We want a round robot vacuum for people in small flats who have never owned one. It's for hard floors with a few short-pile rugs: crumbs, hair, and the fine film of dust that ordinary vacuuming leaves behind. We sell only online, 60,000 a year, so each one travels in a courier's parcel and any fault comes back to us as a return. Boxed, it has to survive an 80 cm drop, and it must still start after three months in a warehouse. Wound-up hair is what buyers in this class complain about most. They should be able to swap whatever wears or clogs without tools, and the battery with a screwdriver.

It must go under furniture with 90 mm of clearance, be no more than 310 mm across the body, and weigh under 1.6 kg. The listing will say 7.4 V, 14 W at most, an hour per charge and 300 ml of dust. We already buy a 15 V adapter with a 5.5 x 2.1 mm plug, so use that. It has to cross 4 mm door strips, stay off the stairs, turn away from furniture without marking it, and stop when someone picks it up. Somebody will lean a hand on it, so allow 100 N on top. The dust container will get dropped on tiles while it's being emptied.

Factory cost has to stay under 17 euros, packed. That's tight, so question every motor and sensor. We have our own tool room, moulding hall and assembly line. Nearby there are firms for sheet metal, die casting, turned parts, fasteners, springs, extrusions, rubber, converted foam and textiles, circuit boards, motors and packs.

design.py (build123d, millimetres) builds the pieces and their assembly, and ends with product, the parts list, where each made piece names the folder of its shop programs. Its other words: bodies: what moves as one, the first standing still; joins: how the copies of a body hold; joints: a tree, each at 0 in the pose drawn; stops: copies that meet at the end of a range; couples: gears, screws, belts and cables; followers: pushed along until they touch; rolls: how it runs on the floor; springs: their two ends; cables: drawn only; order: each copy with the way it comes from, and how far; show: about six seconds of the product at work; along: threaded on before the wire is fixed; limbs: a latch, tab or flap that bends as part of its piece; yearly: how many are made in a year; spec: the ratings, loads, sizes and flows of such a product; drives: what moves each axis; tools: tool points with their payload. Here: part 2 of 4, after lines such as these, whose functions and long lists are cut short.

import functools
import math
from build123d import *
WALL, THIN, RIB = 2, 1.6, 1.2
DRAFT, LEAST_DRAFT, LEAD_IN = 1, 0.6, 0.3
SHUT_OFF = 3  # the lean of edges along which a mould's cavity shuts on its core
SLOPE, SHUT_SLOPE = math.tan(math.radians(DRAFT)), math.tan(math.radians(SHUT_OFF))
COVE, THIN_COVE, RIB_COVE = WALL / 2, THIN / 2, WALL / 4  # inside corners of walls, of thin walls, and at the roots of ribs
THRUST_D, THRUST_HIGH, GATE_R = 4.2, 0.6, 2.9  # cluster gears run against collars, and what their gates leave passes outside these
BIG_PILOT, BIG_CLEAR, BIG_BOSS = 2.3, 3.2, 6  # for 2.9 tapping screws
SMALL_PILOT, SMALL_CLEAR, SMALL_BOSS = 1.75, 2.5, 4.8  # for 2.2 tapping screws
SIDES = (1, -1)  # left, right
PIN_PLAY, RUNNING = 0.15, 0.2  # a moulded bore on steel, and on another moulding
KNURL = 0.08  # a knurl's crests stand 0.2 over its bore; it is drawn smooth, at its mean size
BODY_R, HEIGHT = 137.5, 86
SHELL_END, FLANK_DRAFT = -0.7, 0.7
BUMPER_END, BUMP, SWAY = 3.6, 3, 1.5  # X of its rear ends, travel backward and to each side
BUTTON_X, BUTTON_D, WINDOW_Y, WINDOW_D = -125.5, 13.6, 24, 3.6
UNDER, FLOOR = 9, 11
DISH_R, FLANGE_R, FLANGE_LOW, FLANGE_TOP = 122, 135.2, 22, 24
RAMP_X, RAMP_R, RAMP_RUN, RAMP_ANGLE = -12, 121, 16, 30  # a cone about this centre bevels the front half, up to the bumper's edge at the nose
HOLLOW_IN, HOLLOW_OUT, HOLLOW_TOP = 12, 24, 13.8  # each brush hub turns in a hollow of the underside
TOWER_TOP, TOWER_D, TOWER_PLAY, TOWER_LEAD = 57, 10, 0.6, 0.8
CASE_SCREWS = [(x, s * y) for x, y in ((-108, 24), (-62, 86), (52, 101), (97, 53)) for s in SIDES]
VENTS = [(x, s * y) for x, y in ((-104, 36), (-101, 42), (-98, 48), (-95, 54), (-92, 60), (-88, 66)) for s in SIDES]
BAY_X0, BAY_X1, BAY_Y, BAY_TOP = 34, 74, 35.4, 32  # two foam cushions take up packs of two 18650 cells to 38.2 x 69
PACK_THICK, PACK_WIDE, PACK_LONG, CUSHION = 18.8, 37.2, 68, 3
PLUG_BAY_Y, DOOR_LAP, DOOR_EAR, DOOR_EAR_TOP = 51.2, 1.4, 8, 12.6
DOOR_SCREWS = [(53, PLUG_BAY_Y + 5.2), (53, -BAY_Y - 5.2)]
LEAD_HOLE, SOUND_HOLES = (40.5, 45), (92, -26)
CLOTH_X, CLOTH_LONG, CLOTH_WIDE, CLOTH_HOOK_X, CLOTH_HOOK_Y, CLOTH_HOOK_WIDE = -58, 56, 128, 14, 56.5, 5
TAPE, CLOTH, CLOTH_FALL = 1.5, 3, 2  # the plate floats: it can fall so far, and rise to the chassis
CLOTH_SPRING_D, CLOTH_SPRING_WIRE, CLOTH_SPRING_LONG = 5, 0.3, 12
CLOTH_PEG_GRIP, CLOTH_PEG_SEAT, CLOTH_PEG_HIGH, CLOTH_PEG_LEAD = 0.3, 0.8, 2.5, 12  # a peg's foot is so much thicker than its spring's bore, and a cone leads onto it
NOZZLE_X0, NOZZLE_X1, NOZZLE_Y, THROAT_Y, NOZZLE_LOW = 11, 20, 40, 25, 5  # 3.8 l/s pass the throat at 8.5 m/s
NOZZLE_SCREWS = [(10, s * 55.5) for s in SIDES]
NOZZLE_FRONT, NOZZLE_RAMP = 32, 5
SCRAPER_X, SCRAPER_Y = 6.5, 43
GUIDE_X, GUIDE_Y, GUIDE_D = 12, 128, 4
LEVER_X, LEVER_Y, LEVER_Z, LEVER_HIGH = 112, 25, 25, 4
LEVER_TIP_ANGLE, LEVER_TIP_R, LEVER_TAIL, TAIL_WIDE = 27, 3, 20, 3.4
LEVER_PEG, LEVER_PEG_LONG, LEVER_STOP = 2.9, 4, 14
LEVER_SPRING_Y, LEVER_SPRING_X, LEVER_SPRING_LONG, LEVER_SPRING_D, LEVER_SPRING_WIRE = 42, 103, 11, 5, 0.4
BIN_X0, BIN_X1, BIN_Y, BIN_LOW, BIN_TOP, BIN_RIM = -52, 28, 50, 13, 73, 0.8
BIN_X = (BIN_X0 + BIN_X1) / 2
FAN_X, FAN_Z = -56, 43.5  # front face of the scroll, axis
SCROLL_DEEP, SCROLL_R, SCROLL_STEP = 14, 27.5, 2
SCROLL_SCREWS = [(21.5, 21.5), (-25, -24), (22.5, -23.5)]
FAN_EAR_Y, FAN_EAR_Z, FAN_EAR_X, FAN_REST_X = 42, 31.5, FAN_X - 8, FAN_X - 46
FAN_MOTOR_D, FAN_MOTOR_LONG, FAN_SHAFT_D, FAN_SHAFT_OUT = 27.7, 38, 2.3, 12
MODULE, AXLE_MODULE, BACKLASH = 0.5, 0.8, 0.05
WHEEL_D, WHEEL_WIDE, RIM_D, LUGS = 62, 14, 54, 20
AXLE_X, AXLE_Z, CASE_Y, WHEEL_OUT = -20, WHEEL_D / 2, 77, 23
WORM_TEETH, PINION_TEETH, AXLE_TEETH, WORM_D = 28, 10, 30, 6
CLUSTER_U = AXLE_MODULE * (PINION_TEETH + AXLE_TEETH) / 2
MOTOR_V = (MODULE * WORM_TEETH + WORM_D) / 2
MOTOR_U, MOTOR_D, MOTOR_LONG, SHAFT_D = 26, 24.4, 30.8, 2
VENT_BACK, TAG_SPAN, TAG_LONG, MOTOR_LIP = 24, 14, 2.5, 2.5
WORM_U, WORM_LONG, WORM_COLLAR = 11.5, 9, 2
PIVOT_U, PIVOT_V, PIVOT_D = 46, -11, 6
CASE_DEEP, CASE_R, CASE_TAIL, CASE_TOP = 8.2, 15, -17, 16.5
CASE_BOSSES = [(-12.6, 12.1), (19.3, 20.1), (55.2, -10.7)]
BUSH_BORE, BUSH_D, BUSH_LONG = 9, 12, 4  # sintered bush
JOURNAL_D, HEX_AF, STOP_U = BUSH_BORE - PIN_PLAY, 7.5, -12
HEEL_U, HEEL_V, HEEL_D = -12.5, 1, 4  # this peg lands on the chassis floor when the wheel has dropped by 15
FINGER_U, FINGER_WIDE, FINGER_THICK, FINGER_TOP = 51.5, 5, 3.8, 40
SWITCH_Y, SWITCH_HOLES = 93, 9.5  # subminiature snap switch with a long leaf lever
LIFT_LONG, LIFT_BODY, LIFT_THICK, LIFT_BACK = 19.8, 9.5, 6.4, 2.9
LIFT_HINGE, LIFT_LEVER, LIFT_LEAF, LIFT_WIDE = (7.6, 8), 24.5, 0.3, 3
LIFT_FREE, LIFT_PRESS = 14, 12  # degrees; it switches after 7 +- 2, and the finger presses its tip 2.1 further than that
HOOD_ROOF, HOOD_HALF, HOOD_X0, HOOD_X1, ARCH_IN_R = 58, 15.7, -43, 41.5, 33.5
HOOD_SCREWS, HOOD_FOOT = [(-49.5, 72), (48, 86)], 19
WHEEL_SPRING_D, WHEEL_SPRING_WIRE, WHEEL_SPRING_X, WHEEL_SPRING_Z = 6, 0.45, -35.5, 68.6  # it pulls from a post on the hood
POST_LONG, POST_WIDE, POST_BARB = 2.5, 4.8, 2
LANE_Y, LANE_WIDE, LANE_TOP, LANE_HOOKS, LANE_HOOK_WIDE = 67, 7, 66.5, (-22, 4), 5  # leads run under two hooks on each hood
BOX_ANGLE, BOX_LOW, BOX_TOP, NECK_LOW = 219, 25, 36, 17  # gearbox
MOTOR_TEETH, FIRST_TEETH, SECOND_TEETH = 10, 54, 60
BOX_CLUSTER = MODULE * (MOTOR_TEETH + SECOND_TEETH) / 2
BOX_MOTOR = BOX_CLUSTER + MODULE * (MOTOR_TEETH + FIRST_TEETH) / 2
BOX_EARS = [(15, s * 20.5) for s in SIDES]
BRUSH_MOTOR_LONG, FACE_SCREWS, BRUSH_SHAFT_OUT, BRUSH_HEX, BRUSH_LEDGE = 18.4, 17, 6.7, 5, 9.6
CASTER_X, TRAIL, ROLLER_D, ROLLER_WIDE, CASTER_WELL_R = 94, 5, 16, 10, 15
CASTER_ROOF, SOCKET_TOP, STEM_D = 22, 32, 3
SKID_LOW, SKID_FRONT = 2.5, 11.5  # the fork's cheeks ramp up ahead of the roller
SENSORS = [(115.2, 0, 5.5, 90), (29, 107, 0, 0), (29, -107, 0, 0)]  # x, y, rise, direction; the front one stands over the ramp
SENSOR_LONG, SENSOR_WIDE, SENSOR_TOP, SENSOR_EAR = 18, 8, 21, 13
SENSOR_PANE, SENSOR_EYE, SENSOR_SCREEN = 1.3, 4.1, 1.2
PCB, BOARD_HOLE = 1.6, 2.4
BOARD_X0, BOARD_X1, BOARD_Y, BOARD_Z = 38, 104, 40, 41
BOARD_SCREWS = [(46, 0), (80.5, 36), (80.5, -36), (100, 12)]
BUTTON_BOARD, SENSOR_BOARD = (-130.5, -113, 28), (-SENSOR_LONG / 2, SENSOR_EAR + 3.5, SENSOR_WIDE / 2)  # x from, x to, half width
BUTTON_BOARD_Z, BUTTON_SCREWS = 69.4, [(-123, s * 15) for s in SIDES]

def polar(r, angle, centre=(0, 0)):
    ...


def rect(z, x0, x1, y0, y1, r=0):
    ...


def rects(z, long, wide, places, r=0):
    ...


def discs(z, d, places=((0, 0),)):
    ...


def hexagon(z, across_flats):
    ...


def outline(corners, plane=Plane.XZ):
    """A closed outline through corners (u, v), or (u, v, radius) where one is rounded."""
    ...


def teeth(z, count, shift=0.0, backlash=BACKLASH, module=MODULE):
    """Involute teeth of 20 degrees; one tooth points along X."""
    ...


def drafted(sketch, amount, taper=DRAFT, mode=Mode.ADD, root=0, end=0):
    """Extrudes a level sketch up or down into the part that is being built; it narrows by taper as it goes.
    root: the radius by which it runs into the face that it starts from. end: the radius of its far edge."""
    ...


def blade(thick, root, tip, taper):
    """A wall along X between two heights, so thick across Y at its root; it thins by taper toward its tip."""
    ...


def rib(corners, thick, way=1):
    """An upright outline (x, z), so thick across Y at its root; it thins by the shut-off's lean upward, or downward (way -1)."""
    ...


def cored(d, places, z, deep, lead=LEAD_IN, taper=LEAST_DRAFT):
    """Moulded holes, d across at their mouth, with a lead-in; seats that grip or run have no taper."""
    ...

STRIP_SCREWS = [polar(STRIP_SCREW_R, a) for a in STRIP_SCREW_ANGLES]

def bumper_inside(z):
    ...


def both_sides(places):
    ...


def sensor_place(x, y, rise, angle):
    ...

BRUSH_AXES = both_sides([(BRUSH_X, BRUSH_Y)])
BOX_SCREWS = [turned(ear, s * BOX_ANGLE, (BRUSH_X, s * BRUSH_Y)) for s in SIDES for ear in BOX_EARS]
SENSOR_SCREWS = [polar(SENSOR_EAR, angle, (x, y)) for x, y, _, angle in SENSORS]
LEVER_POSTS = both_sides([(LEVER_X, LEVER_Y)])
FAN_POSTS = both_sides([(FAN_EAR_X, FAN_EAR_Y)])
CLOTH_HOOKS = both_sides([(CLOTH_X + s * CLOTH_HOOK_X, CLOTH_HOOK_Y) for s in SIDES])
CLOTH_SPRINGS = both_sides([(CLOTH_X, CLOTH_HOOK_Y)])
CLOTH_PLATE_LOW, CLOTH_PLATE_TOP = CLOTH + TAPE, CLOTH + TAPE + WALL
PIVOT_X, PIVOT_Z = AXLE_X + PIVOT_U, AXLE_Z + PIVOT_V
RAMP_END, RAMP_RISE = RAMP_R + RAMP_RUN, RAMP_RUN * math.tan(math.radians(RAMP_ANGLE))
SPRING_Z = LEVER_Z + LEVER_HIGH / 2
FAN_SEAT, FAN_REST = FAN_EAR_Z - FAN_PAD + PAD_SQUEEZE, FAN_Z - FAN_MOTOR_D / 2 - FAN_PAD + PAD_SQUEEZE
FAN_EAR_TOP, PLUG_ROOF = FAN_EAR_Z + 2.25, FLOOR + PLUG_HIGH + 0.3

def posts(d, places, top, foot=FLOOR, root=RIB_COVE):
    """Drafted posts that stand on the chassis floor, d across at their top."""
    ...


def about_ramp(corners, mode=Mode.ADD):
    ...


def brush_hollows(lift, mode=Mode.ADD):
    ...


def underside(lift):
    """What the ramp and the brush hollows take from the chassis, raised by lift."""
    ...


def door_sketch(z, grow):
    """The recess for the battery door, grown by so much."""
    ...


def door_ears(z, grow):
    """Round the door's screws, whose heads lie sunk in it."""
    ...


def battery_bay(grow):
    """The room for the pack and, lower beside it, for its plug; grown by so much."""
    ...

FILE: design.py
@functools.cache
def make_chassis():
    with BuildSketch(Plane.XY.offset(FLANGE_LOW)) as kept:  # in front the flange stands back by the bumper's travel
        for s, mode in zip(SIDES, (Mode.ADD, Mode.INTERSECT)):
            with Locations((-BUMP - 0.2, s * SWAY)):
                Circle(FLANGE_R - 0.5, mode=mode)
    with BuildPart() as front:
        extrude(rect(FLANGE_LOW, SHELL_END + 0.3, 150, -150, 150), WALL)
        extrude(kept.sketch, WALL, mode=Mode.SUBTRACT)
    with BuildPart() as dish:  # the room inside; its floor rises over ramp and hollows
        revolve(outline([(0, UNDER), (DISH_R - WALL, UNDER), (DISH_R - 0.3, FLANGE_TOP), (0, FLANGE_TOP)]), Axis.Z)
        about_ramp([(0, FLOOR), (RAMP_R, FLOOR, COVE + WALL), (RAMP_END, FLOOR + RAMP_RISE), (RAMP_END, HEIGHT), (0, HEIGHT)], Mode.INTERSECT)
        fillet(dish.edges(Select.NEW), COVE)
        brush_hollows(WALL, Mode.SUBTRACT)
    with BuildPart() as chassis:
        revolve(outline([(0, UNDER), (DISH_R, UNDER, 2), (DISH_R + 1.5, FLANGE_LOW, COVE), (FLANGE_R, FLANGE_LOW), (FLANGE_R, FLANGE_TOP), (0, FLANGE_TOP)]), Axis.Z)
        add([dish.part, front.part], mode=Mode.SUBTRACT)
        extrude(rects(FLANGE_LOW, 16, 14, both_sides([(SHELL_END + 5.5, 141.5)])), WALL, mode=Mode.SUBTRACT)
        # Notches for the bumper's bosses and its two pins. Their slanting flanks centre it, and let a glancing blow push it aside
        extrude(rects(FLANGE_LOW, 30, SMALL_BOSS + 2 * SWAY + 0.6, [(x + 12 - BUMP, y) for x, y in STRIP_SCREWS], 3), WALL, mode=Mode.SUBTRACT)
        r, flank = GUIDE_D / 2, GUIDE_Y - (GUIDE_D / 2 + 0.2) * math.hypot(1, SWAY / BUMP)
        for s in SIDES:
            notch = [(GUIDE_X + r, 140), (GUIDE_X + r, flank + r * SWAY / BUMP), (GUIDE_X - BUMP - r / 2, flank - SWAY - r / 2 * SWAY / BUMP), (GUIDE_X - BUMP - r, flank - SWAY), (GUIDE_X - BUMP - r, 140)]
            extrude(outline([(x, s * y) for x, y in notch], Plane.XY.offset(FLANGE_LOW)), WALL, both=True, mode=Mode.SUBTRACT)
        # Battery bay, caster well and screw towers
        extrude(door_sketch(FLOOR, THIN), WALL)
        extrude(door_ears(FLOOR, THIN + 0.2), DOOR_EAR_TOP + THIN - FLOOR)
        add(battery_bay(WALL))
        drafted(discs(FLOOR, 2 * (CASTER_WELL_R + WALL), [(CASTER_X, 0)]), CASTER_ROOF + WALL - FLOOR, root=COVE, end=COVE + WALL)
        posts(6.6, [(CASTER_X, 0)], SOCKET_TOP, CASTER_ROOF + WALL, COVE)
        posts(TOWER_D, CASE_SCREWS, TOWER_TOP + 1.5, root=COVE)
        # Posts for hoods, gearboxes, fan, levers and their stops, sensors, nozzle, door and board; cups for the cloth's springs
        posts(BIG_BOSS, both_sides(HOOD_SCREWS), HOOD_FOOT)
        posts(BIG_BOSS, BOX_SCREWS, BOX_LOW)
        posts(7.4, FAN_POSTS, FAN_SEAT)
        posts(SMALL_BOSS, FAN_POSTS, FAN_EAR_TOP, FAN_SEAT, root=0)  # the screws clamp on these sleeves, not on the rubber
        posts(7.4, [(FAN_REST_X, 0)], FAN_REST)
        posts(SMALL_BOSS, [(FAN_REST_X, 0)], FAN_REST + 0.8, FAN_REST, root=0)
        posts(7, LEVER_POSTS, LEVER_Z - 0.1)
        extrude(discs(LEVER_Z - 0.1, 4.8, LEVER_POSTS), LEVER_HIGH)
        drafted(discs(LEVER_Z - 0.1 + LEVER_HIGH, 4.8, LEVER_POSTS), LEAD_IN, taper=45)
        posts(2.6, both_sides([(LEVER_X - LEVER_STOP, LEVER_Y + TAIL_WIDE / 2 + 1.7)]), LEVER_Z + LEVER_HIGH)  # with the bumper off, the springs stay pressed
        for screw, (_, _, rise, _) in zip(SENSOR_SCREWS, SENSORS):
            posts(SMALL_BOSS, [screw], SENSOR_TOP - THIN + rise)
        posts(SMALL_BOSS, NOZZLE_SCREWS, 18)
        posts(SMALL_BOSS, DOOR_SCREWS, 20)
        posts(CLOTH_SPRING_D + 0.6 + 2 * THIN, CLOTH_SPRINGS, CLOTH_PLATE_TOP + CLOTH_SPRING_LONG + THIN)
        for long, wide in ((2.6, 14), (7, 2.2)):  # a cross under the button takes a foot's push down to the flange
            drafted(rects(FLANGE_TOP, long, wide, [(BUTTON_X, 0)]), BUTTON_BOARD_Z - 0.1 - FLANGE_TOP, taper=LEAST_DRAFT)
        posts(SMALL_BOSS + 0.4, BOARD_SCREWS[:1], BOARD_Z, BAY_TOP + WALL)
        posts(SMALL_BOSS + 0.4, BOARD_SCREWS[1:3], BOARD_Z)
        posts(SMALL_BOSS + 0.4, BOARD_SCREWS[3:], BOARD_Z, CASTER_ROOF, root=0)
        # Saddles of the wheel arms, cradles of the lever springs, ribs under the bin and round the sensors
        saddles = both_sides([(PIVOT_X, CASE_Y + s * 13.3) for s in SIDES])
        drafted(rects(FLOOR, 11, 2.8, saddles), PIVOT_Z - FLOOR, root=RIB_COVE)
        drafted(rects(FLOOR, 2.4, 9, both_sides([(LEVER_SPRING_X - 1.2 + (SPRING_Z - FLOOR) * SLOPE, LEVER_SPRING_Y)])), SPRING_Z + 3 - FLOOR)
        drafted(rects(FLOOR, 6, 1.9, both_sides([(LEVER_SPRING_X + 2, LEVER_SPRING_Y + s * 3.3) for s in SIDES])), SPRING_Z + 3 - FLOOR)
        drafted(rects(FLOOR, 5.6, 1.7, both_sides([(LEVER_SPRING_X + 2, LEVER_SPRING_Y)])), SPRING_Z - LEVER_SPRING_D / 2 - 0.05 - FLOOR)
        extrude(rects(FLOOR, 66, RIB, both_sides([(BIN_X, 43)])), BIN_LOW - FLOOR)
        for x, y, rise, angle in SENSORS:
            extrude(sensor_place(x, y, 0, angle) * rect(FLOOR, -SENSOR_LONG / 2 - 1.4, SENSOR_LONG / 2 + 0.15, -SENSOR_WIDE / 2 - 1.4, SENSOR_WIDE / 2 + 1.4, 1.5), 3 + rise)
        # Hollows from below
        add(underside(0), mode=Mode.SUBTRACT)
        extrude(door_sketch(UNDER, 0), WALL, mode=Mode.SUBTRACT)
        drafted(door_ears(UNDER, 0.2), DOOR_EAR_TOP - UNDER, mode=Mode.SUBTRACT)
        drafted(discs(UNDER, CLOTH_SPRING_D + 1, CLOTH_SPRINGS), CLOTH_PLATE_TOP + CLOTH_SPRING_LONG - UNDER, mode=Mode.SUBTRACT)
        add(battery_bay(0), mode=Mode.SUBTRACT)
        drafted(discs(UNDER, 2 * CASTER_WELL_R, [(CASTER_X, 0)]), CASTER_ROOF - UNDER, mode=Mode.SUBTRACT, end=COVE)
        drafted(discs(UNDER, TOWER_D - 1.8, CASE_SCREWS), TOWER_TOP - WALL - UNDER, mode=Mode.SUBTRACT, end=RIB_COVE)
        drafted(discs(UNDER, 5, FAN_POSTS), FAN_EAR_TOP - 11.5 - UNDER, mode=Mode.SUBTRACT)
        drafted(discs(UNDER, 5, [(FAN_REST_X, 0)]), FAN_REST - THIN - UNDER, mode=Mode.SUBTRACT)
        # Openings
        cored(BIG_BOSS + TOWER_PLAY, CASE_SCREWS, TOWER_TOP + 1.5, -1.5, lead=TOWER_LEAD)
        extrude(discs(TOWER_TOP, BIG_CLEAR, CASE_SCREWS), -WALL, mode=Mode.SUBTRACT)
        cored(STEM_D + 0.4, [(CASTER_X, 0)], CASTER_ROOF, SOCKET_TOP - CASTER_ROOF)
        extrude(rects(PLUG_ROOF - COVE, 11, 9.5, [LEAD_HOLE], 1.5), WALL + COVE, mode=Mode.SUBTRACT)  # it passes the lead's half of the plug
        for s in SIDES:  # wheel, gear case and its inner bearing swing out through the floor
            extrude(rect(UNDER, AXLE_X - 33, AXLE_X + 32, s * (CASE_Y + WHEEL_OUT - WHEEL_WIDE / 2 - 1.5), s * (CASE_Y + WHEEL_OUT + WHEEL_WIDE / 2 + 1.2), 2), WALL + 1, mode=Mode.SUBTRACT)
            extrude(rect(UNDER, AXLE_X - 19, AXLE_X + 35, s * (CASE_Y - CASE_DEEP - THIN - 0.5), s * (CASE_Y + HOOD_HALF), 2), WALL, mode=Mode.SUBTRACT)
            extrude(rect(UNDER, AXLE_X - 9.5, AXLE_X + 7.5, s * (CASE_Y - 14), s * CASE_Y, 1), WALL, mode=Mode.SUBTRACT)
        extrude(discs(HOLLOW_TOP, 11, BRUSH_AXES), WALL + 3, mode=Mode.SUBTRACT)
        extrude(rect(UNDER, NOZZLE_X0 - THIN - 0.2, NOZZLE_X1 + THIN + 0.2, -THROAT_Y - THIN - 0.2, THROAT_Y + THIN + 0.2, 3.8), WALL, mode=Mode.SUBTRACT)
        extrude(rects(UNDER, 16, 2.6, [(x + 4, y) for x, y in VENTS], 1.2), WALL, mode=Mode.SUBTRACT)
        extrude(discs(UNDER, 2.6, [SOUND_HOLES, *[polar(4.2, 60 * k, SOUND_HOLES) for k in range(6)]]), WALL, mode=Mode.SUBTRACT)
        extrude(rects(UNDER, CLOTH_HOOK_WIDE + 0.6, 3, CLOTH_HOOKS), WALL, mode=Mode.SUBTRACT)
        for screw, (x, y, rise, angle) in zip(SENSOR_SCREWS, SENSORS):
            extrude(sensor_place(x, y, rise, angle) * rect(FLOOR, -SENSOR_LONG / 2 - 0.15, SENSOR_LONG / 2 + 0.3, -SENSOR_WIDE / 2 - 0.15, SENSOR_WIDE / 2 + 0.15, 0.5), 3, mode=Mode.SUBTRACT)
            extrude(sensor_place(x, y, 0, angle) * rects(UNDER, SENSOR_LONG - 3, SENSOR_WIDE - 3, [(0, 0)], 1), WALL + rise, mode=Mode.SUBTRACT)
            cored(SMALL_PILOT, [screw], SENSOR_TOP - THIN + rise, -8)
        for x, y in saddles:
            extrude(Plane(origin=(x, y, PIVOT_Z), x_dir=(1, 0, 0), z_dir=(0, 1, 0)) * discs(-2, PIVOT_D + 0.2), 4, mode=Mode.SUBTRACT)
        # Pilot holes
        for d, places, top, deep in ((BIG_PILOT, both_sides(HOOD_SCREWS), HOOD_FOOT, 8.4), (BIG_PILOT, BOX_SCREWS, BOX_LOW, 14), (SMALL_PILOT, FAN_POSTS, FAN_EAR_TOP, 10),
                                     (SMALL_PILOT, LEVER_POSTS, LEVER_Z + LEVER_HIGH + 0.2, 14.5), (SMALL_PILOT, BOARD_SCREWS[:1], BOARD_Z, 7),
                                     (SMALL_PILOT, BOARD_SCREWS[1:], BOARD_Z, 16), (SMALL_PILOT, NOZZLE_SCREWS, UNDER, -6.5), (SMALL_PILOT, DOOR_SCREWS, DOOR_EAR_TOP, -5.8)):
            cored(d, places, top, -deep)
    return chassis.part


@functools.cache
def make_bumper_strip():
    """Screwed under the bumper, it reaches below the chassis flange; its two pins run in the flange's notches."""
    top = FLANGE_LOW - 0.2
    with BuildPart() as strip:
        with BuildSketch(Plane.XY.offset(top - WALL)):
            Circle(bumper_inside(top) - 0.2)
            with Locations((BUMP, SWAY), (BUMP, -SWAY)):
                Circle(DISH_R + 2.1, mode=Mode.SUBTRACT)
            with Locations((BUMPER_END + 1, 0)):
                Rectangle(150, 300, align=(Align.MIN, Align.CENTER), mode=Mode.INTERSECT)
        extrude(amount=WALL)
        extrude(discs(top, GUIDE_D, both_sides([(GUIDE_X, GUIDE_Y)])), WALL + 0.4)
        extrude(discs(top, SMALL_CLEAR, STRIP_SCREWS), -WALL, mode=Mode.SUBTRACT)
    return strip.part


LEVER_TIP = polar(bumper_inside(LEVER_Z + LEVER_HIGH) - LEVER_TIP_R, LEVER_TIP_ANGLE, (-LEVER_X, -LEVER_Y))
FLAG_TOP = BOARD_Z - 4


@functools.cache
def make_left_lever():
    """The tip leans on the bumper, the peg holds the spring, and the flag on the tail stands in a light barrier."""
    seat = (LEVER_SPRING_X + LEVER_SPRING_LONG - LEVER_X, LEVER_SPRING_Y - LEVER_Y)
    with BuildPart() as lever:
        with BuildSketch(Plane.XY.offset(LEVER_Z)) as plan:
            Circle(4.4)
            Polygon((-1, 0), (2.4, 0), (seat[0] + 3.2, seat[1] - 4), (LEVER_TIP[0] + 1.4, LEVER_TIP[1]), (LEVER_TIP[0] - 1.8, LEVER_TIP[1]), (seat[0], seat[1] + 4), (seat[0], seat[1] - 4), align=None)
            with Locations(LEVER_TIP):
                Circle(LEVER_TIP_R)
            with Locations((-LEVER_TAIL / 2 - 0.7, 0)):
                Rectangle(LEVER_TAIL + 1.4, TAIL_WIDE)
        drafted(plan.sketch, LEVER_HIGH, taper=LEAST_DRAFT)
        extrude(rect(SPRING_Z - LEVER_PEG / 2, seat[0] - LEVER_PEG_LONG, seat[0] + 1, seat[1] - LEVER_PEG / 2, seat[1] + LEVER_PEG / 2), LEVER_PEG)
        drafted(rects(LEVER_Z + LEVER_HIGH, 1.6, 3, [(-LEVER_TAIL, 0)]), FLAG_TOP - LEVER_Z - LEVER_HIGH)
        extrude(discs(LEVER_Z, 5), LEVER_HIGH, mode=Mode.SUBTRACT)
        cored(2.8, [LEVER_TIP], LEVER_Z + LEVER_HIGH, 1.5 - LEVER_HIGH, lead=0)
    return lever.part


@functools.cache
def make_right_lever():
    with BuildPart() as lever:
        add(make_left_lever())
        mirror(about=Plane.XZ, mode=Mode.REPLACE)
    return lever.part


@functools.cache
def make_battery_door():
    with BuildPart() as door:
        extrude(door_sketch(UNDER, -0.2), WALL)
        drafted(door_ears(UNDER, 0), DOOR_EAR_TOP - UNDER)
        extrude(rects(UNDER, DOOR_EAR - 1, 2, [(x, y - math.copysign(DOOR_EAR / 2, y)) for x, y in DOOR_SCREWS]), WALL)
        drafted(rects(FLOOR, RIB + 0.2, 2 * BAY_Y - 6, [(BAY_X0 + 1.5, 0), (BAY_X1 - 1.5, 0)]), 4.5)  # ribs bear the pad's push
        extrude(discs(UNDER, SMALL_BOSS, DOOR_SCREWS), WALL, mode=Mode.SUBTRACT)
        extrude(discs(UNDER, SMALL_CLEAR, DOOR_SCREWS), DOOR_EAR_TOP - UNDER, mode=Mode.SUBTRACT)
    return door.part


@functools.cache
def make_battery_pad():
    with BuildPart() as pad:
        extrude(rects(0, 20, 50, [(0, 0)], 2), 3.2)
    return pad.part


@functools.cache
def make_battery_cushion():
    with BuildPart() as cushion:
        extrude(rects(0, 24, 8, [(0, 0)], 1), CUSHION)
    return cushion.part


@functools.cache
def make_nozzle():
    plate, heel = UNDER - WALL, NOZZLE_FRONT - NOZZLE_RAMP
    with BuildPart() as nozzle:
        extrude(rect(plate, 1.5, NOZZLE_FRONT, -60, 60, 6), WALL)
        extrude(rect(UNDER, NOZZLE_X0 - THIN, NOZZLE_X1 + THIN, -THROAT_Y - THIN, THROAT_Y + THIN, 3.6), FLOOR - UNDER)
        # A lip behind and beside the mouth gathers the air; it is open to the front. A skid lies ahead of each screw's head
        for s in SIDES:
            extrude(outline([(NOZZLE_X0 - 1.6, 0), (NOZZLE_X0, 0), (NOZZLE_X0, s * (THROAT_Y + 0.5)), (heel, s * NOZZLE_Y), (heel, s * (NOZZLE_Y + 2)),
                             (NOZZLE_X0 - 1.6, s * (THROAT_Y + 1.2))], Plane.XY.offset(plate)), NOZZLE_LOW - plate)
        for x, y in NOZZLE_SCREWS:
            extrude(rect(plate, x + 3.2, heel, y - 0.7, y + 0.7), NOZZLE_LOW - plate)
        # One ramp leads a sill under plate, lips and skids
        extrude(outline([(NOZZLE_FRONT + 1, UNDER - 0.6), (NOZZLE_FRONT - 9, NOZZLE_LOW), (NOZZLE_FRONT - 9, 0), (NOZZLE_FRONT + 1, 0)]), 65, both=True, mode=Mode.SUBTRACT)
        drafted(rect(FLOOR, NOZZLE_X0, NOZZLE_X1, -THROAT_Y, THROAT_Y, 2), plate - FLOOR, mode=Mode.SUBTRACT)
        extrude(rects(UNDER, 4.3, 2 * SCRAPER_Y + 0.4, [(SCRAPER_X, 0)]), -0.9, mode=Mode.SUBTRACT)
        extrude(rects(UNDER, 1.6, 2 * SCRAPER_Y + 0.4, [(SCRAPER_X, 0)]), -WALL, mode=Mode.SUBTRACT)
        extrude(discs(UNDER, SMALL_CLEAR, NOZZLE_SCREWS), -WALL, mode=Mode.SUBTRACT)
    return nozzle.part


SCRAPER_SECTION = [(SCRAPER_X + s * x, z) for s in SIDES for x, z in ((0.45, 0), (0.7, UNDER - 0.9), (2, UNDER - 0.9), (2, UNDER + 0.1))[::s]]


@functools.cache
def make_scraper():
    with BuildPart() as scraper:
        extrude(outline(SCRAPER_SECTION), SCRAPER_Y, both=True)
    return scraper.part


CLOTH_HOOK_OUT, CLOTH_BARB = CLOTH_HOOK_Y + 1.3, FLOOR + CLOTH_FALL


@functools.cache
def make_cloth_plate():
    """It floats on four hooks, and two springs press it on the floor. The barbs have a ramp each way, so that it pulls off for carpets."""
    top, y, peg = CLOTH_PLATE_TOP, CLOTH_HOOK_OUT, CLOTH_SPRING_D - 2 * CLOTH_SPRING_WIRE + CLOTH_PEG_GRIP
    hook = [(y - 1.3, top), (y - 0.1, top), (y, CLOTH_BARB - 0.2), (y + 0.7, CLOTH_BARB + 0.5), (y - 0.1, CLOTH_BARB + 2.8), (y - 1, CLOTH_BARB + 2.8)]
    with BuildPart() as plate:
        extrude(rects(top, CLOTH_LONG, CLOTH_WIDE, [(CLOTH_X, 0)], 8), -WALL)
        chamfer(plate.faces().sort_by(Axis.Z)[0].edges(), 1.1)
        extrude(discs(top, peg, CLOTH_SPRINGS), CLOTH_PEG_SEAT)  # the springs' end coils grip these pegs
        extrude(discs(top + CLOTH_PEG_SEAT, peg, CLOTH_SPRINGS), CLOTH_PEG_HIGH - CLOTH_PEG_SEAT, taper=CLOTH_PEG_LEAD)
        cored(2.2, CLOTH_SPRINGS, top + CLOTH_PEG_HIGH, -CLOTH_PEG_HIGH, lead=0)
        for x, side in CLOTH_HOOKS:
            s = math.copysign(1, side)
            add(Pos(x, 0) * Rot(0, 0, s * 90) * rib(hook, CLOTH_HOOK_WIDE))
            extrude(rect(CLOTH_PLATE_LOW, x - CLOTH_HOOK_WIDE / 2 - 0.5, x + CLOTH_HOOK_WIDE / 2 + 0.5, s * (y - 0.1), s * (y + 2)), WALL, mode=Mode.SUBTRACT)
    return plate.part


@functools.cache
def make_hook_tape():
    with BuildPart() as tape:
        extrude(rects(0, 16, CLOTH_WIDE - 14, [(0, 0)], 1), TAPE)
    return tape.part


@functools.cache
def make_cloth():
    with BuildPart() as cloth:
        extrude(rects(0, CLOTH_LONG, CLOTH_WIDE, [(0, 0)], 8), CLOTH)
    return cloth.part


# ---------------------------------------------------------------- Caster and drop sensors
FORK_TOP, FORK_BOSS = CASTER_ROOF - 0.5, 4


@functools.cache
def make_caster_fork():
    """A cap that fills the well, with two cheeks for the roller's pin; their ramps lift the nose onto a sill."""
    under = FORK_TOP - 1 - THIN
    with BuildPart() as fork:
        extrude(discs(under, 2 * CASTER_WELL_R - 2), THIN)
        drafted(discs(FORK_TOP, 6.6), -FORK_BOSS)
        for s in SIDES:
            y = s * (ROLLER_WIDE / 2 + 0.3)
            drafted(rect(under, -11, SKID_FRONT, y - s * 0.2, y + s * 2.4), SKID_LOW - under)
        extrude(outline([(SKID_FRONT + 0.5, UNDER + 0.8), (1, SKID_LOW), (1, 0), (SKID_FRONT + 0.5, 0)]), 9, both=True, mode=Mode.SUBTRACT)
        extrude(outline([(-11.1, UNDER), (-11.1, SKID_LOW - 0.1), (-TRAIL - 1.5, SKID_LOW - 0.1)]), 9, both=True, mode=Mode.SUBTRACT)
        cored(STEM_D - KNURL, [(0, 0)], FORK_TOP - FORK_BOSS, FORK_BOSS, taper=0)
        extrude(Plane(origin=(-TRAIL, 0, ROLLER_D / 2), z_dir=(0, 1, 0)) * discs(0, SHAFT_D - KNURL), 9, both=True, mode=Mode.SUBTRACT)
    return fork.part


@functools.cache
def make_caster_roller():
    r, h = ROLLER_D / 2, ROLLER_WIDE / 2
    half = [((SHAFT_D + RUNNING) / 2, h), (2.4, h), (2.5, 0.8), (r - 2.2, 0.8), (r - 2.1, h - 0.4), (r - 0.5, h - 0.4, 0.8)]
    with BuildPart() as roller:
        revolve(outline([*half, (r, 0), *[(c[0], -c[1], *c[2:]) for c in reversed(half)]]), Axis.Z)
    return roller.part


STEM_HEAD_D, STEM_HEAD, CLIP_GROOVE, CLIP_WIDE = 5, 1.2, 2.3, 0.65  # groove for a DIN 6799 clip
STEM_CLIP = SOCKET_TOP + 0.2 - FORK_TOP + FORK_BOSS
STEM_LONG = STEM_CLIP + 2.3


@functools.cache
def make_caster_stem():
    r = STEM_D / 2
    with BuildPart() as stem:
        revolve(outline([(0, -STEM_HEAD), (STEM_HEAD_D / 2, -STEM_HEAD, 0.3), (STEM_HEAD_D / 2, 0), (r, 0), (r, STEM_CLIP), (CLIP_GROOVE / 2, STEM_CLIP), (CLIP_GROOVE / 2, STEM_CLIP + CLIP_WIDE),
                         (r, STEM_CLIP + CLIP_WIDE), (r, STEM_LONG - 0.3), (r - 0.3, STEM_LONG), (0, STEM_LONG)]), Axis.Z)
    return stem.part


@functools.cache
def make_sensor_window():
    """Two panes of a dark grade that passes only infrared, with a slot between them for the holder's screen."""
    with BuildPart() as window:
        extrude(rects(FLOOR, SENSOR_LONG, SENSOR_WIDE, [(0, 0)], 0.5), SENSOR_PANE)
        extrude(rects(FLOOR, SENSOR_LONG - 3.2, SENSOR_WIDE - 3.2, [(0, 0)], 1), -1)
        extrude(rects(FLOOR - 1, SENSOR_SCREEN + 0.3, SENSOR_WIDE - 3, [(0, 0)]), 1 + SENSOR_PANE, mode=Mode.SUBTRACT)
    return window.part


@functools.cache
def make_sensor_holder():
    """Two black shafts, and a screen that passes through the window, keep the emitter's light from the receiver."""
    with BuildPart() as holder:
        drafted(rects(SENSOR_TOP, SENSOR_LONG, SENSOR_WIDE, [(0, 0)], 0.8), FLOOR + SENSOR_PANE - SENSOR_TOP)
        extrude(rect(SENSOR_TOP, SENSOR_LONG / 2 - 1, SENSOR_EAR + 3.5, -3.4, 3.4, 0.8), -THIN)
        drafted(rects(SENSOR_TOP, 7, 5.4, [(s * SENSOR_EYE, 0) for s in SIDES], 0.8), FLOOR + SENSOR_PANE - SENSOR_TOP, mode=Mode.SUBTRACT)
        extrude(rects(FLOOR + SENSOR_PANE, SENSOR_SCREEN, SENSOR_WIDE - 3.3, [(0, 0)]), -1 - SENSOR_PANE)
        extrude(discs(SENSOR_TOP, SMALL_CLEAR, [(SENSOR_EAR, 0)]), -THIN, mode=Mode.SUBTRACT)
    return holder.part


# ---------------------------------------------------------------- Bare boards
@functools.cache
def make_sensor_board():
    with BuildPart() as board:
        extrude(rect(0, *SENSOR_BOARD[:2], -SENSOR_BOARD[2], SENSOR_BOARD[2], 1), PCB)
        extrude(discs(0, BOARD_HOLE, [(SENSOR_EAR, 0)]), PCB, mode=Mode.SUBTRACT)
    return board.part


@functools.cache
def make_main_board():
    with BuildPart() as board:
        extrude(rect(0, BOARD_X0, BOARD_X1, -BOARD_Y, BOARD_Y, 3), PCB)
        extrude(discs(0, BOARD_HOLE, BOARD_SCREWS), PCB, mode=Mode.SUBTRACT)
    return board.part


@functools.cache
def make_button_board():
    with BuildPart() as board:
        extrude(rect(0, *BUTTON_BOARD[:2], -BUTTON_BOARD[2], BUTTON_BOARD[2], 3), PCB)
        extrude(discs(0, BOARD_HOLE, BUTTON_SCREWS), PCB, mode=Mode.SUBTRACT)
    return board.part


# ---------------------------------------------------------------- Wheel drive
# The case halves lie in u (forward), v (up) and Z (along the axle), with the axle at the origin.
CASE_END = MOTOR_U + MOTOR_LONG + 0.1 + THIN
CASE_OUT, CLUSTER_END = CASE_DEEP + THIN, CASE_DEEP - THRUST_HIGH - 0.2
HEX_START, HEX_END, AXLE_GEAR_Z, AXLE_FACE = 14, WHEEL_OUT, 2.4, 5.2


def case_outline(inset):
    u0, u1, low, top = CASE_TAIL + inset, CASE_END + 1 - inset, -CASE_R + inset, CASE_TOP - inset
    step, crest = 15 + inset, MOTOR_V + MOTOR_D / 2 + THIN + 0.7 - inset
    return outline([(u0, low, CASE_R - inset), (u1, low, 5 - inset), (u1, -2.5 - inset), (MOTOR_U - inset, -2.5 - inset), (MOTOR_U - inset, crest),
                    (step, crest, 4 - inset), (step, top), (u0, top, 4 - inset)], Plane.XY)


@functools.cache
def case_half():
    """What both halves share: gear room, motor barrel, bearing, pivot stub, heel, and the finger for spring and lift switch."""
    r = MOTOR_D / 2
    with BuildPart() as half:
        drafted(case_outline(0), CASE_OUT)
        drafted(case_outline(THIN), CASE_DEEP, mode=Mode.SUBTRACT)
        with BuildSketch(Plane.XY):
            with Locations((0, MOTOR_V)):
                Polygon((MOTOR_U - 1.5, 0), (CASE_END + 0.3, 0), (CASE_END, r + THIN), (MOTOR_U - 1.3, r + THIN), align=None)
        revolve(axis=Axis((0, MOTOR_V, 0), (1, 0, 0)), revolution_arc=180)
        drafted(discs(CASE_DEEP, BUSH_D + 2 * THIN), BUSH_LONG + RIB)
        drafted(discs(CASE_DEEP, 5.4, [(CLUSTER_U, 0)]), 3.4)
        drafted(discs(CASE_DEEP, PIVOT_D + 2, [(PIVOT_U, PIVOT_V)]), 11.7 - CASE_DEEP)
        drafted(discs(11.7, PIVOT_D, [(PIVOT_U, PIVOT_V)]), HOOD_HALF + WALL - 11.7)
        drafted(discs(CASE_DEEP, 6.2, CASE_BOSSES), -CASE_DEEP)
        drafted(discs(CASE_DEEP, HEEL_D, [(HEEL_U, HEEL_V)]), BUSH_LONG + RIB)
        extrude(rect(0, FINGER_U, FINGER_U + FINGER_WIDE, MOTOR_V + r + 0.5, FINGER_TOP), FINGER_THICK / 2)
        extrude(rects(0, FINGER_WIDE, 1.5, [(FINGER_U + FINGER_WIDE, WHEEL_SPRING_Z - AXLE_Z - 0.3)]), FINGER_THICK, mode=Mode.SUBTRACT)  # the spring's hook lies in this notch
        with BuildSketch(Plane.XY):
            with Locations((0, MOTOR_V)):
                Polygon((MOTOR_U - 3, 0), (CASE_END + 1, 0), (CASE_END + 1, r - MOTOR_LIP), (CASE_END - THIN + 0.1, r - MOTOR_LIP), (CASE_END - THIN, r),
                        (MOTOR_U, r), (MOTOR_U - 0.3, 3.3), (MOTOR_U - 3, 3.3), align=None)
        revolve(axis=Axis((0, MOTOR_V, 0), (1, 0, 0)), revolution_arc=180, mode=Mode.SUBTRACT)
        extrude(discs(r + 0.5, 2.8, [(MOTOR_U + VENT_BACK, MOTOR_V)]), -2.3)  # this peg in the can's vent keeps the motor from turning
        revolve(outline([(0, CASE_DEEP), (BUSH_D / 2 + LEAD_IN, CASE_DEEP), (BUSH_D / 2 - 0.045, CASE_DEEP + RIB), (BUSH_D / 2 - 0.045, CASE_DEEP + BUSH_LONG), (0, CASE_DEEP + BUSH_LONG)]), Axis.Z, mode=Mode.SUBTRACT)
        drafted(discs(CASE_DEEP + BUSH_LONG, BUSH_BORE + 0.7), RIB, taper=4, mode=Mode.SUBTRACT)
        drafted(discs(CASE_DEEP, THRUST_D, [(CLUSTER_U, 0)]), -THRUST_HIGH)
        cored(SHAFT_D + 0.02, [(CLUSTER_U, 0)], CASE_DEEP - THRUST_HIGH, 1.9 + THRUST_HIGH, lead=0.4, taper=0)
        drafted(discs(HOOD_HALF + WALL, 3, [(PIVOT_U, PIVOT_V)]), CASE_OUT - HOOD_HALF - WALL, mode=Mode.SUBTRACT)
    return half.part


@functools.cache
def make_case_cover():
    with BuildPart() as cover:
        add(case_half())
        cored(4.1, CASE_BOSSES, 0, 1.4, lead=0.4, taper=0)
        cored(SMALL_CLEAR + 0.1, CASE_BOSSES, 0, CASE_OUT, lead=0)
    return cover.part


@functools.cache
def make_gear_case():
    with BuildPart() as case:
        add(case_half())
        mirror(about=Plane.XY, mode=Mode.REPLACE)
        extrude(discs(0, 4, CASE_BOSSES), 1.2)  # spigots locate the cover
        cored(SMALL_PILOT, CASE_BOSSES, 1.2, -1.2 - CASE_DEEP)
    return case.part


WORM_LEAD, WORM_PLAY, WORM_FACE = math.pi * MODULE, 0.02, 4
WORM_TIP_R, WORM_ROOT_R = WORM_D / 2 + MODULE, WORM_D / 2 - 1.25 * MODULE
WORM_NECK_R, WORM_BORE = WORM_ROOT_R - 0.1, SHAFT_D
WORM_FLOOR = WORM_LEAD / 2 + WORM_PLAY - 2.5 * MODULE * math.tan(math.radians(20))  # width of the groove's floor


@functools.cache
def make_worm():
    """Single start, right hand; the groove lies toward +X at the worm wheel."""
    start, out = CLUSTER_U - WORM_U - 4 * WORM_LEAD, WORM_TIP_R + 0.1
    mouth = WORM_FLOOR / 2 + (out - WORM_ROOT_R) * math.tan(math.radians(20))
    with BuildPart() as turn:
        with BuildLine() as path:
            Helix(WORM_LEAD, WORM_LEAD, WORM_D / 2, center=(0, 0, start))
        section = outline([(WORM_ROOT_R, start - WORM_FLOOR / 2), (out, start - mouth), (out, start + mouth), (WORM_ROOT_R, start + WORM_FLOOR / 2)])
        sweep(section, path.line, is_frenet=True)
    with BuildPart() as worm:
        end = WORM_LONG + WORM_COLLAR
        revolve(outline([(WORM_BORE / 2, 0), (WORM_TIP_R, 0), (WORM_TIP_R, WORM_LONG), (WORM_NECK_R, WORM_LONG), (WORM_NECK_R, end), (WORM_BORE / 2, end)]), Axis.Z, clean=False)
        for k in range(8):
            add(Pos(0, 0, k * WORM_LEAD) * turn.part, mode=Mode.SUBTRACT, clean=False)
    return worm.part


def hub_ribs(z, high):
    """Two ribs along a cluster gear's hub; the gate lies on the end of one."""
    drafted(rects(z, 2 * GATE_R + THIN, THIN, [(0, 0)]), high)

@functools.cache
def make_cluster_gear():
    """Worm wheel and pinion in one; Z points to the wheel. From the middle of the face, each flank of the worm wheel falls away by the worm's lead angle
    on the side where the thread comes near: the teeth bear in the middle, keep their backlash, and still leave a mould that is parted there."""
    end = CLUSTER_END
    slant = WORM_FACE / 2 * MODULE / WORM_D
    twist = math.degrees(slant / (MODULE * WORM_TEETH))
    sections = [teeth(k * WORM_FACE / 2, WORM_TEETH, backlash=BACKLASH + abs(k) * slant).rotate(Axis.Z, k * twist).outer_wire() for k in (-1, 0, 1)]
    with BuildPart() as gear:
        add(Solid.make_loft(sections, ruled=True))
        extrude(discs(-WORM_FACE / 2, 10), 1.6, mode=Mode.SUBTRACT)
        extrude(teeth(WORM_FACE / 2, PINION_TEETH, 0.4, module=AXLE_MODULE), end - WORM_FACE / 2)
        drafted(discs(0, 5.1), -end)
        hub_ribs(0, -end)
        for s in SIDES:
            cored(SHAFT_D + PIN_PLAY, [(0, 0)], s * end, -s * end, taper=0)
    return gear.part


@functools.cache
def make_axle_gear():
    """Final gear with its two journals and the hexagon that drives the wheel; the screw in its end carries no torque."""
    end, r = CASE_DEEP - 0.2, JOURNAL_D / 2
    with BuildPart() as gear:
        extrude(teeth(AXLE_GEAR_Z, AXLE_TEETH, -0.4, backlash=2 * BACKLASH, module=AXLE_MODULE), AXLE_FACE)
        for z, deep in ((AXLE_GEAR_Z, 1.4), (AXLE_GEAR_Z + AXLE_FACE, -1.4)):
            extrude(discs(z, 17), deep, mode=Mode.SUBTRACT)
        revolve(outline([(0, -12), (r - LEAD_IN, -12), (r, LEAD_IN - 12), (r, -end), (r + 0.8, -end), (r + 1, 4), (r + 1, 6), (r + 0.9, end), (r, end), (r, HEX_START), (0, HEX_START)]), Axis.Z)
        drafted(hexagon(HEX_START, HEX_AF), HEX_END - HEX_START, taper=LEAST_DRAFT)
        cored(5.6, [(0, 0)], -12, HEX_START + 10, lead=0)
        cored(BIG_PILOT, [(0, 0)], HEX_END, -12, lead=0.2)
    return gear.part


KEYS = 6


def rim_keys(mode):
    """Ribs across the rim, which key the tyre."""
    for k in range(KEYS):
        drafted(Rot(0, 0, 360 * k / KEYS) * rect(RIB - WHEEL_WIDE / 2, RIM_D / 2 - 1, RIM_D / 2 + 0.9, -1, 1), WHEEL_WIDE - 3, mode=mode)


@functools.cache
def make_wheel():
    """Rim, web and hub; the shroud reaches over the case's bearing and keeps hair out. Z = 0 is the middle of the tyre."""
    r, h, hub = RIM_D / 2, WHEEL_WIDE / 2, HEX_START + 0.2 - WHEEL_OUT
    with BuildPart() as wheel:
        revolve(outline([(BIG_CLEAR / 2, 0), (BIG_CLEAR / 2, WALL), (r - 1.9, WALL, COVE), (r - 1.8, h), (r - 0.25, h), (r, -h + RIB), (r + 1.5, -h + RIB), (r + 1.5, -h), (r - 1.7, -h), (r - 1.9, 0, COVE),
                         (9.6, 0, THIN_COVE), (9.4, hub - 3), (8.2, hub - 3), (8, 0, THIN_COVE), (6.2, 0, THIN_COVE), (6, hub), (BIG_CLEAR / 2, hub)]), Axis.Z)
        drafted(hexagon(hub, HEX_AF + 0.1), -hub, taper=LEAST_DRAFT, mode=Mode.SUBTRACT)
        drafted(hexagon(hub, HEX_AF + 1), 0.5, taper=45, mode=Mode.SUBTRACT)
        rim_keys(Mode.ADD)
        for k in range(KEYS):
            drafted(Rot(0, 0, 360 * k / KEYS) * rect(0, 9, r - 1, -0.7, 0.7), -2.5, taper=2)
    return wheel.part


@functools.cache
def make_tyre():
    r, h = RIM_D / 2, WHEEL_WIDE / 2
    with BuildPart() as tyre:
        revolve(outline([(r + 1.5, -h), (WHEEL_D / 2, -h, 1), (WHEEL_D / 2, h, 1), (r - 0.25, h), (r, -h + RIB), (r + 1.5, -h + RIB)]), Axis.Z)
        for s in SIDES:  # two staggered rows of grooves
            with BuildSketch(Plane.XY):
                with PolarLocations(WHEEL_D / 2, LUGS, start_angle=(2 + s) * 90 / LUGS):
                    Rectangle(2.2, 2.6)
            extrude(amount=s * h, mode=Mode.SUBTRACT)
        rim_keys(Mode.SUBTRACT)
    return tyre.part


# The wheel arm drops until its heel lies on the chassis floor; there its finger has pressed the lift switch's lever.
HEEL = (PIVOT_U - HEEL_U, HEEL_V - PIVOT_V)
DROP = math.degrees(math.atan2(HEEL[1], HEEL[0]) + math.asin((PIVOT_Z - FLOOR - HEEL_D / 2) / math.hypot(*HEEL)))
SWITCH_Z = HOOD_ROOF + WALL
FINGER_DOWN = PIVOT_X + (FINGER_U - PIVOT_U) / math.cos(math.radians(DROP)) - (SWITCH_Z + (LIFT_THICK + LIFT_WIDE) / 2 - PIVOT_Z) * math.tan(math.radians(DROP))
SWITCH_X = FINGER_DOWN - LIFT_HINGE[0] - LIFT_LEAF / 2 - LIFT_LEVER * math.sin(math.radians(LIFT_FREE - LIFT_PRESS))
HOOD_TOP, POST_X, POST_BARB_Z, POST_TOP = HOOD_ROOF + THIN, WHEEL_SPRING_X - POST_LONG, WHEEL_SPRING_Z + 1, AXLE_Z + FINGER_TOP + 0.5
LANE_IN, LANE_OUT, LANE_LIP = LANE_Y - LANE_WIDE / 2, LANE_Y + LANE_WIDE / 2, LANE_TOP - 4
UNDER_BARB = [(POST_X, HOOD_ROOF), (POST_X - 0.14, POST_BARB_Z), (POST_X - POST_BARB, POST_BARB_Z)]
UNDER_HOOK = [(LANE_IN, HOOD_ROOF), (LANE_IN + 0.12, LANE_TOP), (LANE_OUT - 0.06, LANE_TOP), (LANE_OUT, LANE_LIP), (LANE_OUT + RIB, LANE_LIP)]
SWITCH_SCREWS = [(SWITCH_X, SWITCH_Y + s * SWITCH_HOLES / 2) for s in SIDES]


def doorway(x, y, z, r, lean):
    """An upright round arch about (x, z); its flanks run down to the chassis floor and lean by so much."""
    u, v = polar(r, lean)
    foot = u + (v + z - FLOOR) * math.tan(math.radians(lean))
    with BuildSketch(Plane.XZ.offset(-y)) as sketch:
        with BuildLine():
            ThreePointArc((x + u, z + v), (x, z + r), (x - u, z + v))
            Polyline((x - u, z + v), (x - foot, FLOOR), (x + foot, FLOOR), (x + u, z + v))
        make_face()
    return sketch.sketch


def hood_form(grow):
    """The room over one wheel module, grown by so much."""
    y0, y1 = CASE_Y + WHEEL_OUT - WHEEL_WIDE / 2 - 2.4, CASE_Y + WHEEL_OUT + WHEEL_WIDE / 2 + 2.4
    with BuildPart() as arch_room:
        extrude(doorway(AXLE_X, CASE_Y + WHEEL_OUT, AXLE_Z, ARCH_IN_R + grow, 1.5), WHEEL_WIDE, both=True)
        drafted(rect(FLOOR, AXLE_X - 45, AXLE_X + 45, y0 - grow, y1 + grow), 65, mode=Mode.INTERSECT)
        fillet([e for e in arch_room.edges(Select.NEW) if e.center().Z > FLOOR + 1], THIN_COVE + grow)
    with BuildPart() as form:
        drafted(rect(FLOOR, HOOD_X0 - grow, HOOD_X1 + grow, CASE_Y - HOOD_HALF - grow, CASE_Y + HOOD_HALF + grow, 2 + grow), HOOD_ROOF + grow - FLOOR, end=THIN_COVE + grow)
        add(arch_room.part)
        fillet([e for e in form.edges(Select.NEW) if e.center().Z > FLOOR + 1], THIN_COVE + THIN - grow)
    return form.part


def hood_hooks(post, hook):
    """The spring's post and the two hooks for the leads, from their outlines."""
    return [Pos(0, CASE_Y) * rib(post, POST_WIDE), *[Pos(x, 0) * Rot(0, 0, 90) * rib(hook, LANE_HOOK_WIDE) for x in LANE_HOOKS]]


def hood_openings():
    """Notches for the chassis wall, over the pivot stubs and for the motor's leads, and windows under the barb and the hooks. All widen downward."""
    with BuildPart() as notches:
        extrude(doorway(PIVOT_X, CASE_Y, PIVOT_Z, PIVOT_D / 2 + 0.1, SHUT_OFF), HOOD_HALF + 3, both=True)
        add(Pos(0, CASE_Y) * blade(2 * (HOOD_HALF + 2.5), FLOOR, HOOD_ROOF, SHUT_OFF), mode=Mode.INTERSECT)
        drafted(rect(FLOOR, AXLE_X - 38, AXLE_X - 22.5, CASE_Y + WHEEL_OUT + 1.5, CASE_Y + WHEEL_OUT + 14), FLANGE_TOP + 0.3 - FLOOR, taper=SHUT_OFF)
        drafted(rect(FLOOR, HOOD_X1 - 4, HOOD_X1 + 3.5, CASE_Y - 12.8, CASE_Y + 4.4), AXLE_Z + MOTOR_V + 11 - FLOOR, taper=SHUT_OFF)
    barb = UNDER_BARB + [(POST_X - POST_BARB - (POST_BARB_Z - HOOD_ROOF) * SHUT_SLOPE, HOOD_ROOF)]
    hook = UNDER_HOOK + [(LANE_OUT + RIB + (LANE_LIP - HOOD_ROOF) * SHUT_SLOPE, HOOD_ROOF)]
    return [notches.part, *hood_hooks(barb, hook)]


@functools.cache
def make_left_hood():
    with BuildPart() as boss:  # the outer one stands on the wheel arch
        drafted(discs(AXLE_Z, SMALL_BOSS + 0.6, SWITCH_SCREWS[:1]), SWITCH_Z - AXLE_Z, taper=LEAST_DRAFT)
        add(hood_form(THIN / 2), mode=Mode.SUBTRACT)
    with BuildPart() as hood:
        add(hood_form(THIN))
        drafted(discs(FLOOR, 10.2, HOOD_SCREWS), HOOD_FOOT + THIN - FLOOR)
        drafted(rects(FLOOR, 4, 8.6, [(x - math.copysign(4, x), y) for x, y in HOOD_SCREWS]), HOOD_FOOT + THIN - FLOOR)
        add(hood_form(0), mode=Mode.SUBTRACT)
        cored(BIG_BOSS + 0.6, HOOD_SCREWS, FLOOR, HOOD_FOOT - FLOOR, lead=RIB_COVE, taper=DRAFT)
        extrude(discs(HOOD_FOOT, BIG_CLEAR, HOOD_SCREWS), THIN, mode=Mode.SUBTRACT)
        # Under the roof the upper stop; on it the lift switch's bosses, the spring's post and the hooks for the leads
        drafted(rect(HOOD_ROOF, AXLE_X + STOP_U - 1, AXLE_X + STOP_U + 1, CASE_Y - HOOD_HALF + 0.2, CASE_Y + 12.5), AXLE_Z + CASE_TOP - HOOD_ROOF, root=RIB_COVE)
        drafted(discs(HOOD_ROOF, SMALL_BOSS, SWITCH_SCREWS[1:]), -6)
        extrude(discs(HOOD_TOP, SMALL_BOSS, SWITCH_SCREWS[1:]), SWITCH_Z - HOOD_TOP)
        add(boss.part)
        cored(SMALL_PILOT, SWITCH_SCREWS, SWITCH_Z, -7.2)
        shoulder = WHEEL_SPRING_Z - WHEEL_SPRING_D / 2 - 0.1
        post = UNDER_BARB + [(POST_X - POST_BARB + 1, POST_TOP), (WHEEL_SPRING_X - 0.1, POST_TOP), (WHEEL_SPRING_X, shoulder), (WHEEL_SPRING_X + 0.5, HOOD_ROOF)]
        hook = UNDER_HOOK + [(LANE_OUT + RIB - 0.08, LANE_TOP + THIN), (LANE_IN - THIN + 0.2, LANE_TOP + THIN), (LANE_IN - THIN, HOOD_ROOF)]
        add(hood_hooks(post, hook))
        add(hood_openings(), mode=Mode.SUBTRACT)
        extrude(rect(HOOD_ROOF, FINGER_DOWN - 1, AXLE_X + FINGER_U + FINGER_WIDE + 1, CASE_Y - FINGER_THICK / 2 - 0.7, CASE_Y + FINGER_THICK / 2 + 0.7, 1), THIN, mode=Mode.SUBTRACT)
    return hood.part


@functools.cache
def make_right_hood():
    with BuildPart() as hood:
        add(make_left_hood())
        mirror(about=Plane.XZ, mode=Mode.REPLACE)
    return hood.part


# ---------------------------------------------------------------- Brush drive
BOX_FLOOR = BOX_LOW + THIN
BRUSH_JOURNAL, OUTPUT_Z, FIRST_Z = 6, BOX_FLOOR + 0.5, BOX_FLOOR + 4.6
CLUSTER_TOP = BOX_TOP - THRUST_HIGH - 0.2
PINION_FLOOR, PINION_BORE = 1.2, 4.5
BOX_ROUNDS = ((0, 17.6), (BOX_CLUSTER, 16.2), (BOX_MOTOR, 12.6))  # place and radius round each gear


def box_outline(z):
    with BuildSketch(Plane.XY.offset(z)) as sketch:
        for x, r in BOX_ROUNDS:
            with Locations((x, 0)):
                Circle(r)
        fillet([v for v in sketch.vertices() if abs(v.Y) > 1], 3)
    return sketch.sketch


def box_ears(z):
    with BuildSketch(Plane.XY.offset(z)) as sketch:
        with Locations(*[(x, y * 0.88) for x, y in BOX_EARS]):
            SlotCenterToCenter(0.24 * BOX_EARS[0][1], 7, rotation=90)
    return sketch.sketch


@functools.cache
def make_brush_case():
    with BuildPart() as case:
        drafted(box_outline(BOX_TOP), BOX_LOW - BOX_TOP)
        drafted(discs(BOX_TOP, BIG_BOSS + 0.4, BOX_EARS), BOX_LOW - BOX_TOP)
        drafted(rects(BOX_TOP, 2, 4, [(x, y * 0.83) for x, y in BOX_EARS]), BOX_LOW - BOX_TOP)
        drafted(discs(BOX_LOW, BRUSH_JOURNAL + 3.4), NECK_LOW - BOX_LOW)
        for x, r in BOX_ROUNDS:
            cored(2 * (r - THIN), [(x, 0)], BOX_TOP, BOX_FLOOR - BOX_TOP, lead=0)
        extrude(discs(BOX_FLOOR, 8.6), 0.3)
        extrude(discs(BOX_LOW, 5, [(BOX_CLUSTER, 0)]), -2)
        extrude(discs(BOX_TOP, 5, BOX_EARS), 0.8)  # spigots locate the cover
        drafted(discs(BOX_FLOOR + 0.3, BRUSH_JOURNAL + 0.6), NECK_LOW + 3 - BOX_FLOOR - 0.3, mode=Mode.SUBTRACT)
        extrude(discs(NECK_LOW, BRUSH_JOURNAL + RUNNING), 3, mode=Mode.SUBTRACT)
        cored(SHAFT_D + 0.02, [(BOX_CLUSTER, 0)], BOX_FLOOR, -2.2, taper=0)
        cored(BIG_CLEAR + 0.1, BOX_EARS, BOX_LOW, 13, lead=0)
    return case.part


@functools.cache
def make_brush_cover():
    top = BOX_TOP + THIN
    with BuildPart() as cover:
        extrude(box_outline(BOX_TOP), THIN)
        extrude(box_ears(BOX_TOP), THIN)
        extrude(discs(top, 7, BOX_EARS), 0.6)
        drafted(discs(BOX_TOP, 6), FIRST_Z + 0.2 - BOX_TOP)
        extrude(discs(top, 5, [(BOX_CLUSTER, 0)]), 2)
        cored(3 + RUNNING, [(0, 0)], FIRST_Z + 0.2, 4, lead=0.5, taper=0)  # 1.2 deeper than the journal, on whose end the gate lies
        drafted(discs(BOX_TOP, THRUST_D, [(BOX_CLUSTER, 0)]), -THRUST_HIGH)
        cored(SHAFT_D + 0.02, [(BOX_CLUSTER, 0)], BOX_TOP - THRUST_HIGH, 2.5 + THRUST_HIGH, lead=0.4, taper=0)
        cored(5.1, BOX_EARS, BOX_TOP, 0.9, taper=0)
        extrude(discs(BOX_TOP, BIG_CLEAR, BOX_EARS), 3, mode=Mode.SUBTRACT)
        extrude(discs(BOX_TOP, 6.5, [(BOX_MOTOR, 0)]), THIN, mode=Mode.SUBTRACT)  # face of a 310 can motor
        extrude(discs(BOX_TOP, 2.2, [(BOX_MOTOR, s * FACE_SCREWS / 2) for s in SIDES]), THIN, mode=Mode.SUBTRACT)
    return cover.part


@functools.cache
def make_brush_gear():
    """Output gear with its shaft. The hexagon at its end is slit into two prongs, whose barbs have a ramp each way: the brush pulls off by hand."""
    flat, end = BRUSH_HEX / 2, BRUSH_LEDGE - 2.1
    barb = [(flat - 0.3, end), (flat - 0.1, end), (flat + 0.44, BRUSH_LEDGE - 0.8), (flat + 0.44, BRUSH_LEDGE - 0.5), (flat - 0.1, BRUSH_LEDGE), (flat - 0.3, BRUSH_LEDGE)]
    with BuildPart() as gear:
        extrude(teeth(OUTPUT_Z, SECOND_TEETH, -0.4), 3.5)
        extrude(discs(OUTPUT_Z + 3.5, 25), -1.6, mode=Mode.SUBTRACT)
        extrude(discs(OUTPUT_Z, 6), FIRST_Z - OUTPUT_Z)
        extrude(discs(FIRST_Z, 3), 3)
        drafted(discs(OUTPUT_Z, BRUSH_JOURNAL + 0.4), NECK_LOW + 3.5 - OUTPUT_Z)
        drafted(discs(NECK_LOW + 3.5, BRUSH_JOURNAL), -4.7, taper=LEAST_DRAFT)
        extrude(hexagon(NECK_LOW - 1.2, BRUSH_HEX), end - NECK_LOW + 1.2)
        for s in SIDES:
            revolve(Rot(0, 0, s * 90 - 24) * outline(barb), Axis.Z, 48)
        drafted(discs(end, 2.6), OUTPUT_Z + 0.4 - end, taper=LEAST_DRAFT, mode=Mode.SUBTRACT)
        drafted(rects(end, 8, 1.6, [(0, 0)]), 7.4, taper=LEAST_DRAFT, mode=Mode.SUBTRACT)
    return gear.part


@functools.cache
def make_brush_cluster():
    with BuildPart() as gear:
        extrude(teeth(BOX_FLOOR + 0.3, MOTOR_TEETH, 0.4), FIRST_Z - BOX_FLOOR - 0.3)
        extrude(teeth(FIRST_Z, FIRST_TEETH, -0.4), 3)
        extrude(discs(FIRST_Z + 3, 22), -1.2, mode=Mode.SUBTRACT)
        extrude(discs(FIRST_Z + 1.8, 5), CLUSTER_TOP - FIRST_Z - 1.8)
        hub_ribs(FIRST_Z + 1.8, CLUSTER_TOP - FIRST_Z - 1.8)
        extrude(discs(BOX_FLOOR + 0.3, 3.9), -0.2)
        cored(SHAFT_D + PIN_PLAY, [(0, 0)], BOX_FLOOR + 0.1, BOX_TOP - BOX_FLOOR, taper=0)
    return gear.part


@functools.cache
def make_motor_pinion():
    """Pressed on until the shaft bottoms in its blind bore, whose floor is Z = 0."""
    with BuildPart() as pinion:
        extrude(teeth(-PINION_FLOOR, MOTOR_TEETH, 0.4), PINION_FLOOR + PINION_BORE)
        cored(SHAFT_D, [(0, 0)], PINION_BORE, -PINION_BORE, taper=0)
    return pinion.part


@functools.cache
def make_felt_washer():
    with BuildPart() as washer:
        extrude(discs(0, BRUSH_JOURNAL + 6), 1)
        extrude(discs(0, BRUSH_JOURNAL), 1, mode=Mode.SUBTRACT)
    return washer.part


# ---------------------------------------------------------------- Fan
# Fan pieces lie with Z forward along the axis, X to the left and Y up; Z = 0 is the scroll's front face.
FAN = Location(Plane(origin=(FAN_X, 0, FAN_Z), x_dir=(0, 1, 0), z_dir=(1, 0, 0)))
SCROLL_BACK = -THIN - SCROLL_DEEP
FAN_MOTOR_Z, IMPELLER_Z = SCROLL_BACK - WALL, SCROLL_BACK + 2.6
IMPELLER_BORE = FAN_MOTOR_Z + FAN_SHAFT_OUT - IMPELLER_Z
IMPELLER_NOSE = IMPELLER_BORE + THIN
SEAL_LAND, SEAL_THICK = 0.95, 5  # the bin squeezes the foam to 3.5
SEAL_FACE = Plane.XY.offset(SEAL_LAND).rotated((-DRAFT, 0, 0))  # it leans like the bin's wall


def volute(z, grow):
    """The scroll's room: three quarter arcs that widen step by step, and the outlet at the upper right."""
    r, e = SCROLL_R + grow, SCROLL_STEP
    top, left, low, right = (0, r - e / 2), (r, -e / 2), (-e, -r - 1.5 * e), (-r - 3 * e, e / 2)
    with BuildSketch(Plane.XY.offset(z)) as sketch:
        with BuildLine():
            RadiusArc(top, left, r)
            RadiusArc(left, low, r + e)
            RadiusArc(low, right, r + 2 * e)
            Polyline(right, (right[0], top[1]), top)
        make_face()
    return Sketch([face if face.normal_at().Z > 0 else -face for face in sketch.sketch.faces()])


def fan_plate(z, thick):
    extrude(volute(z, THIN), thick)
    extrude(discs(z, SMALL_BOSS + 2.4, SCROLL_SCREWS), thick)
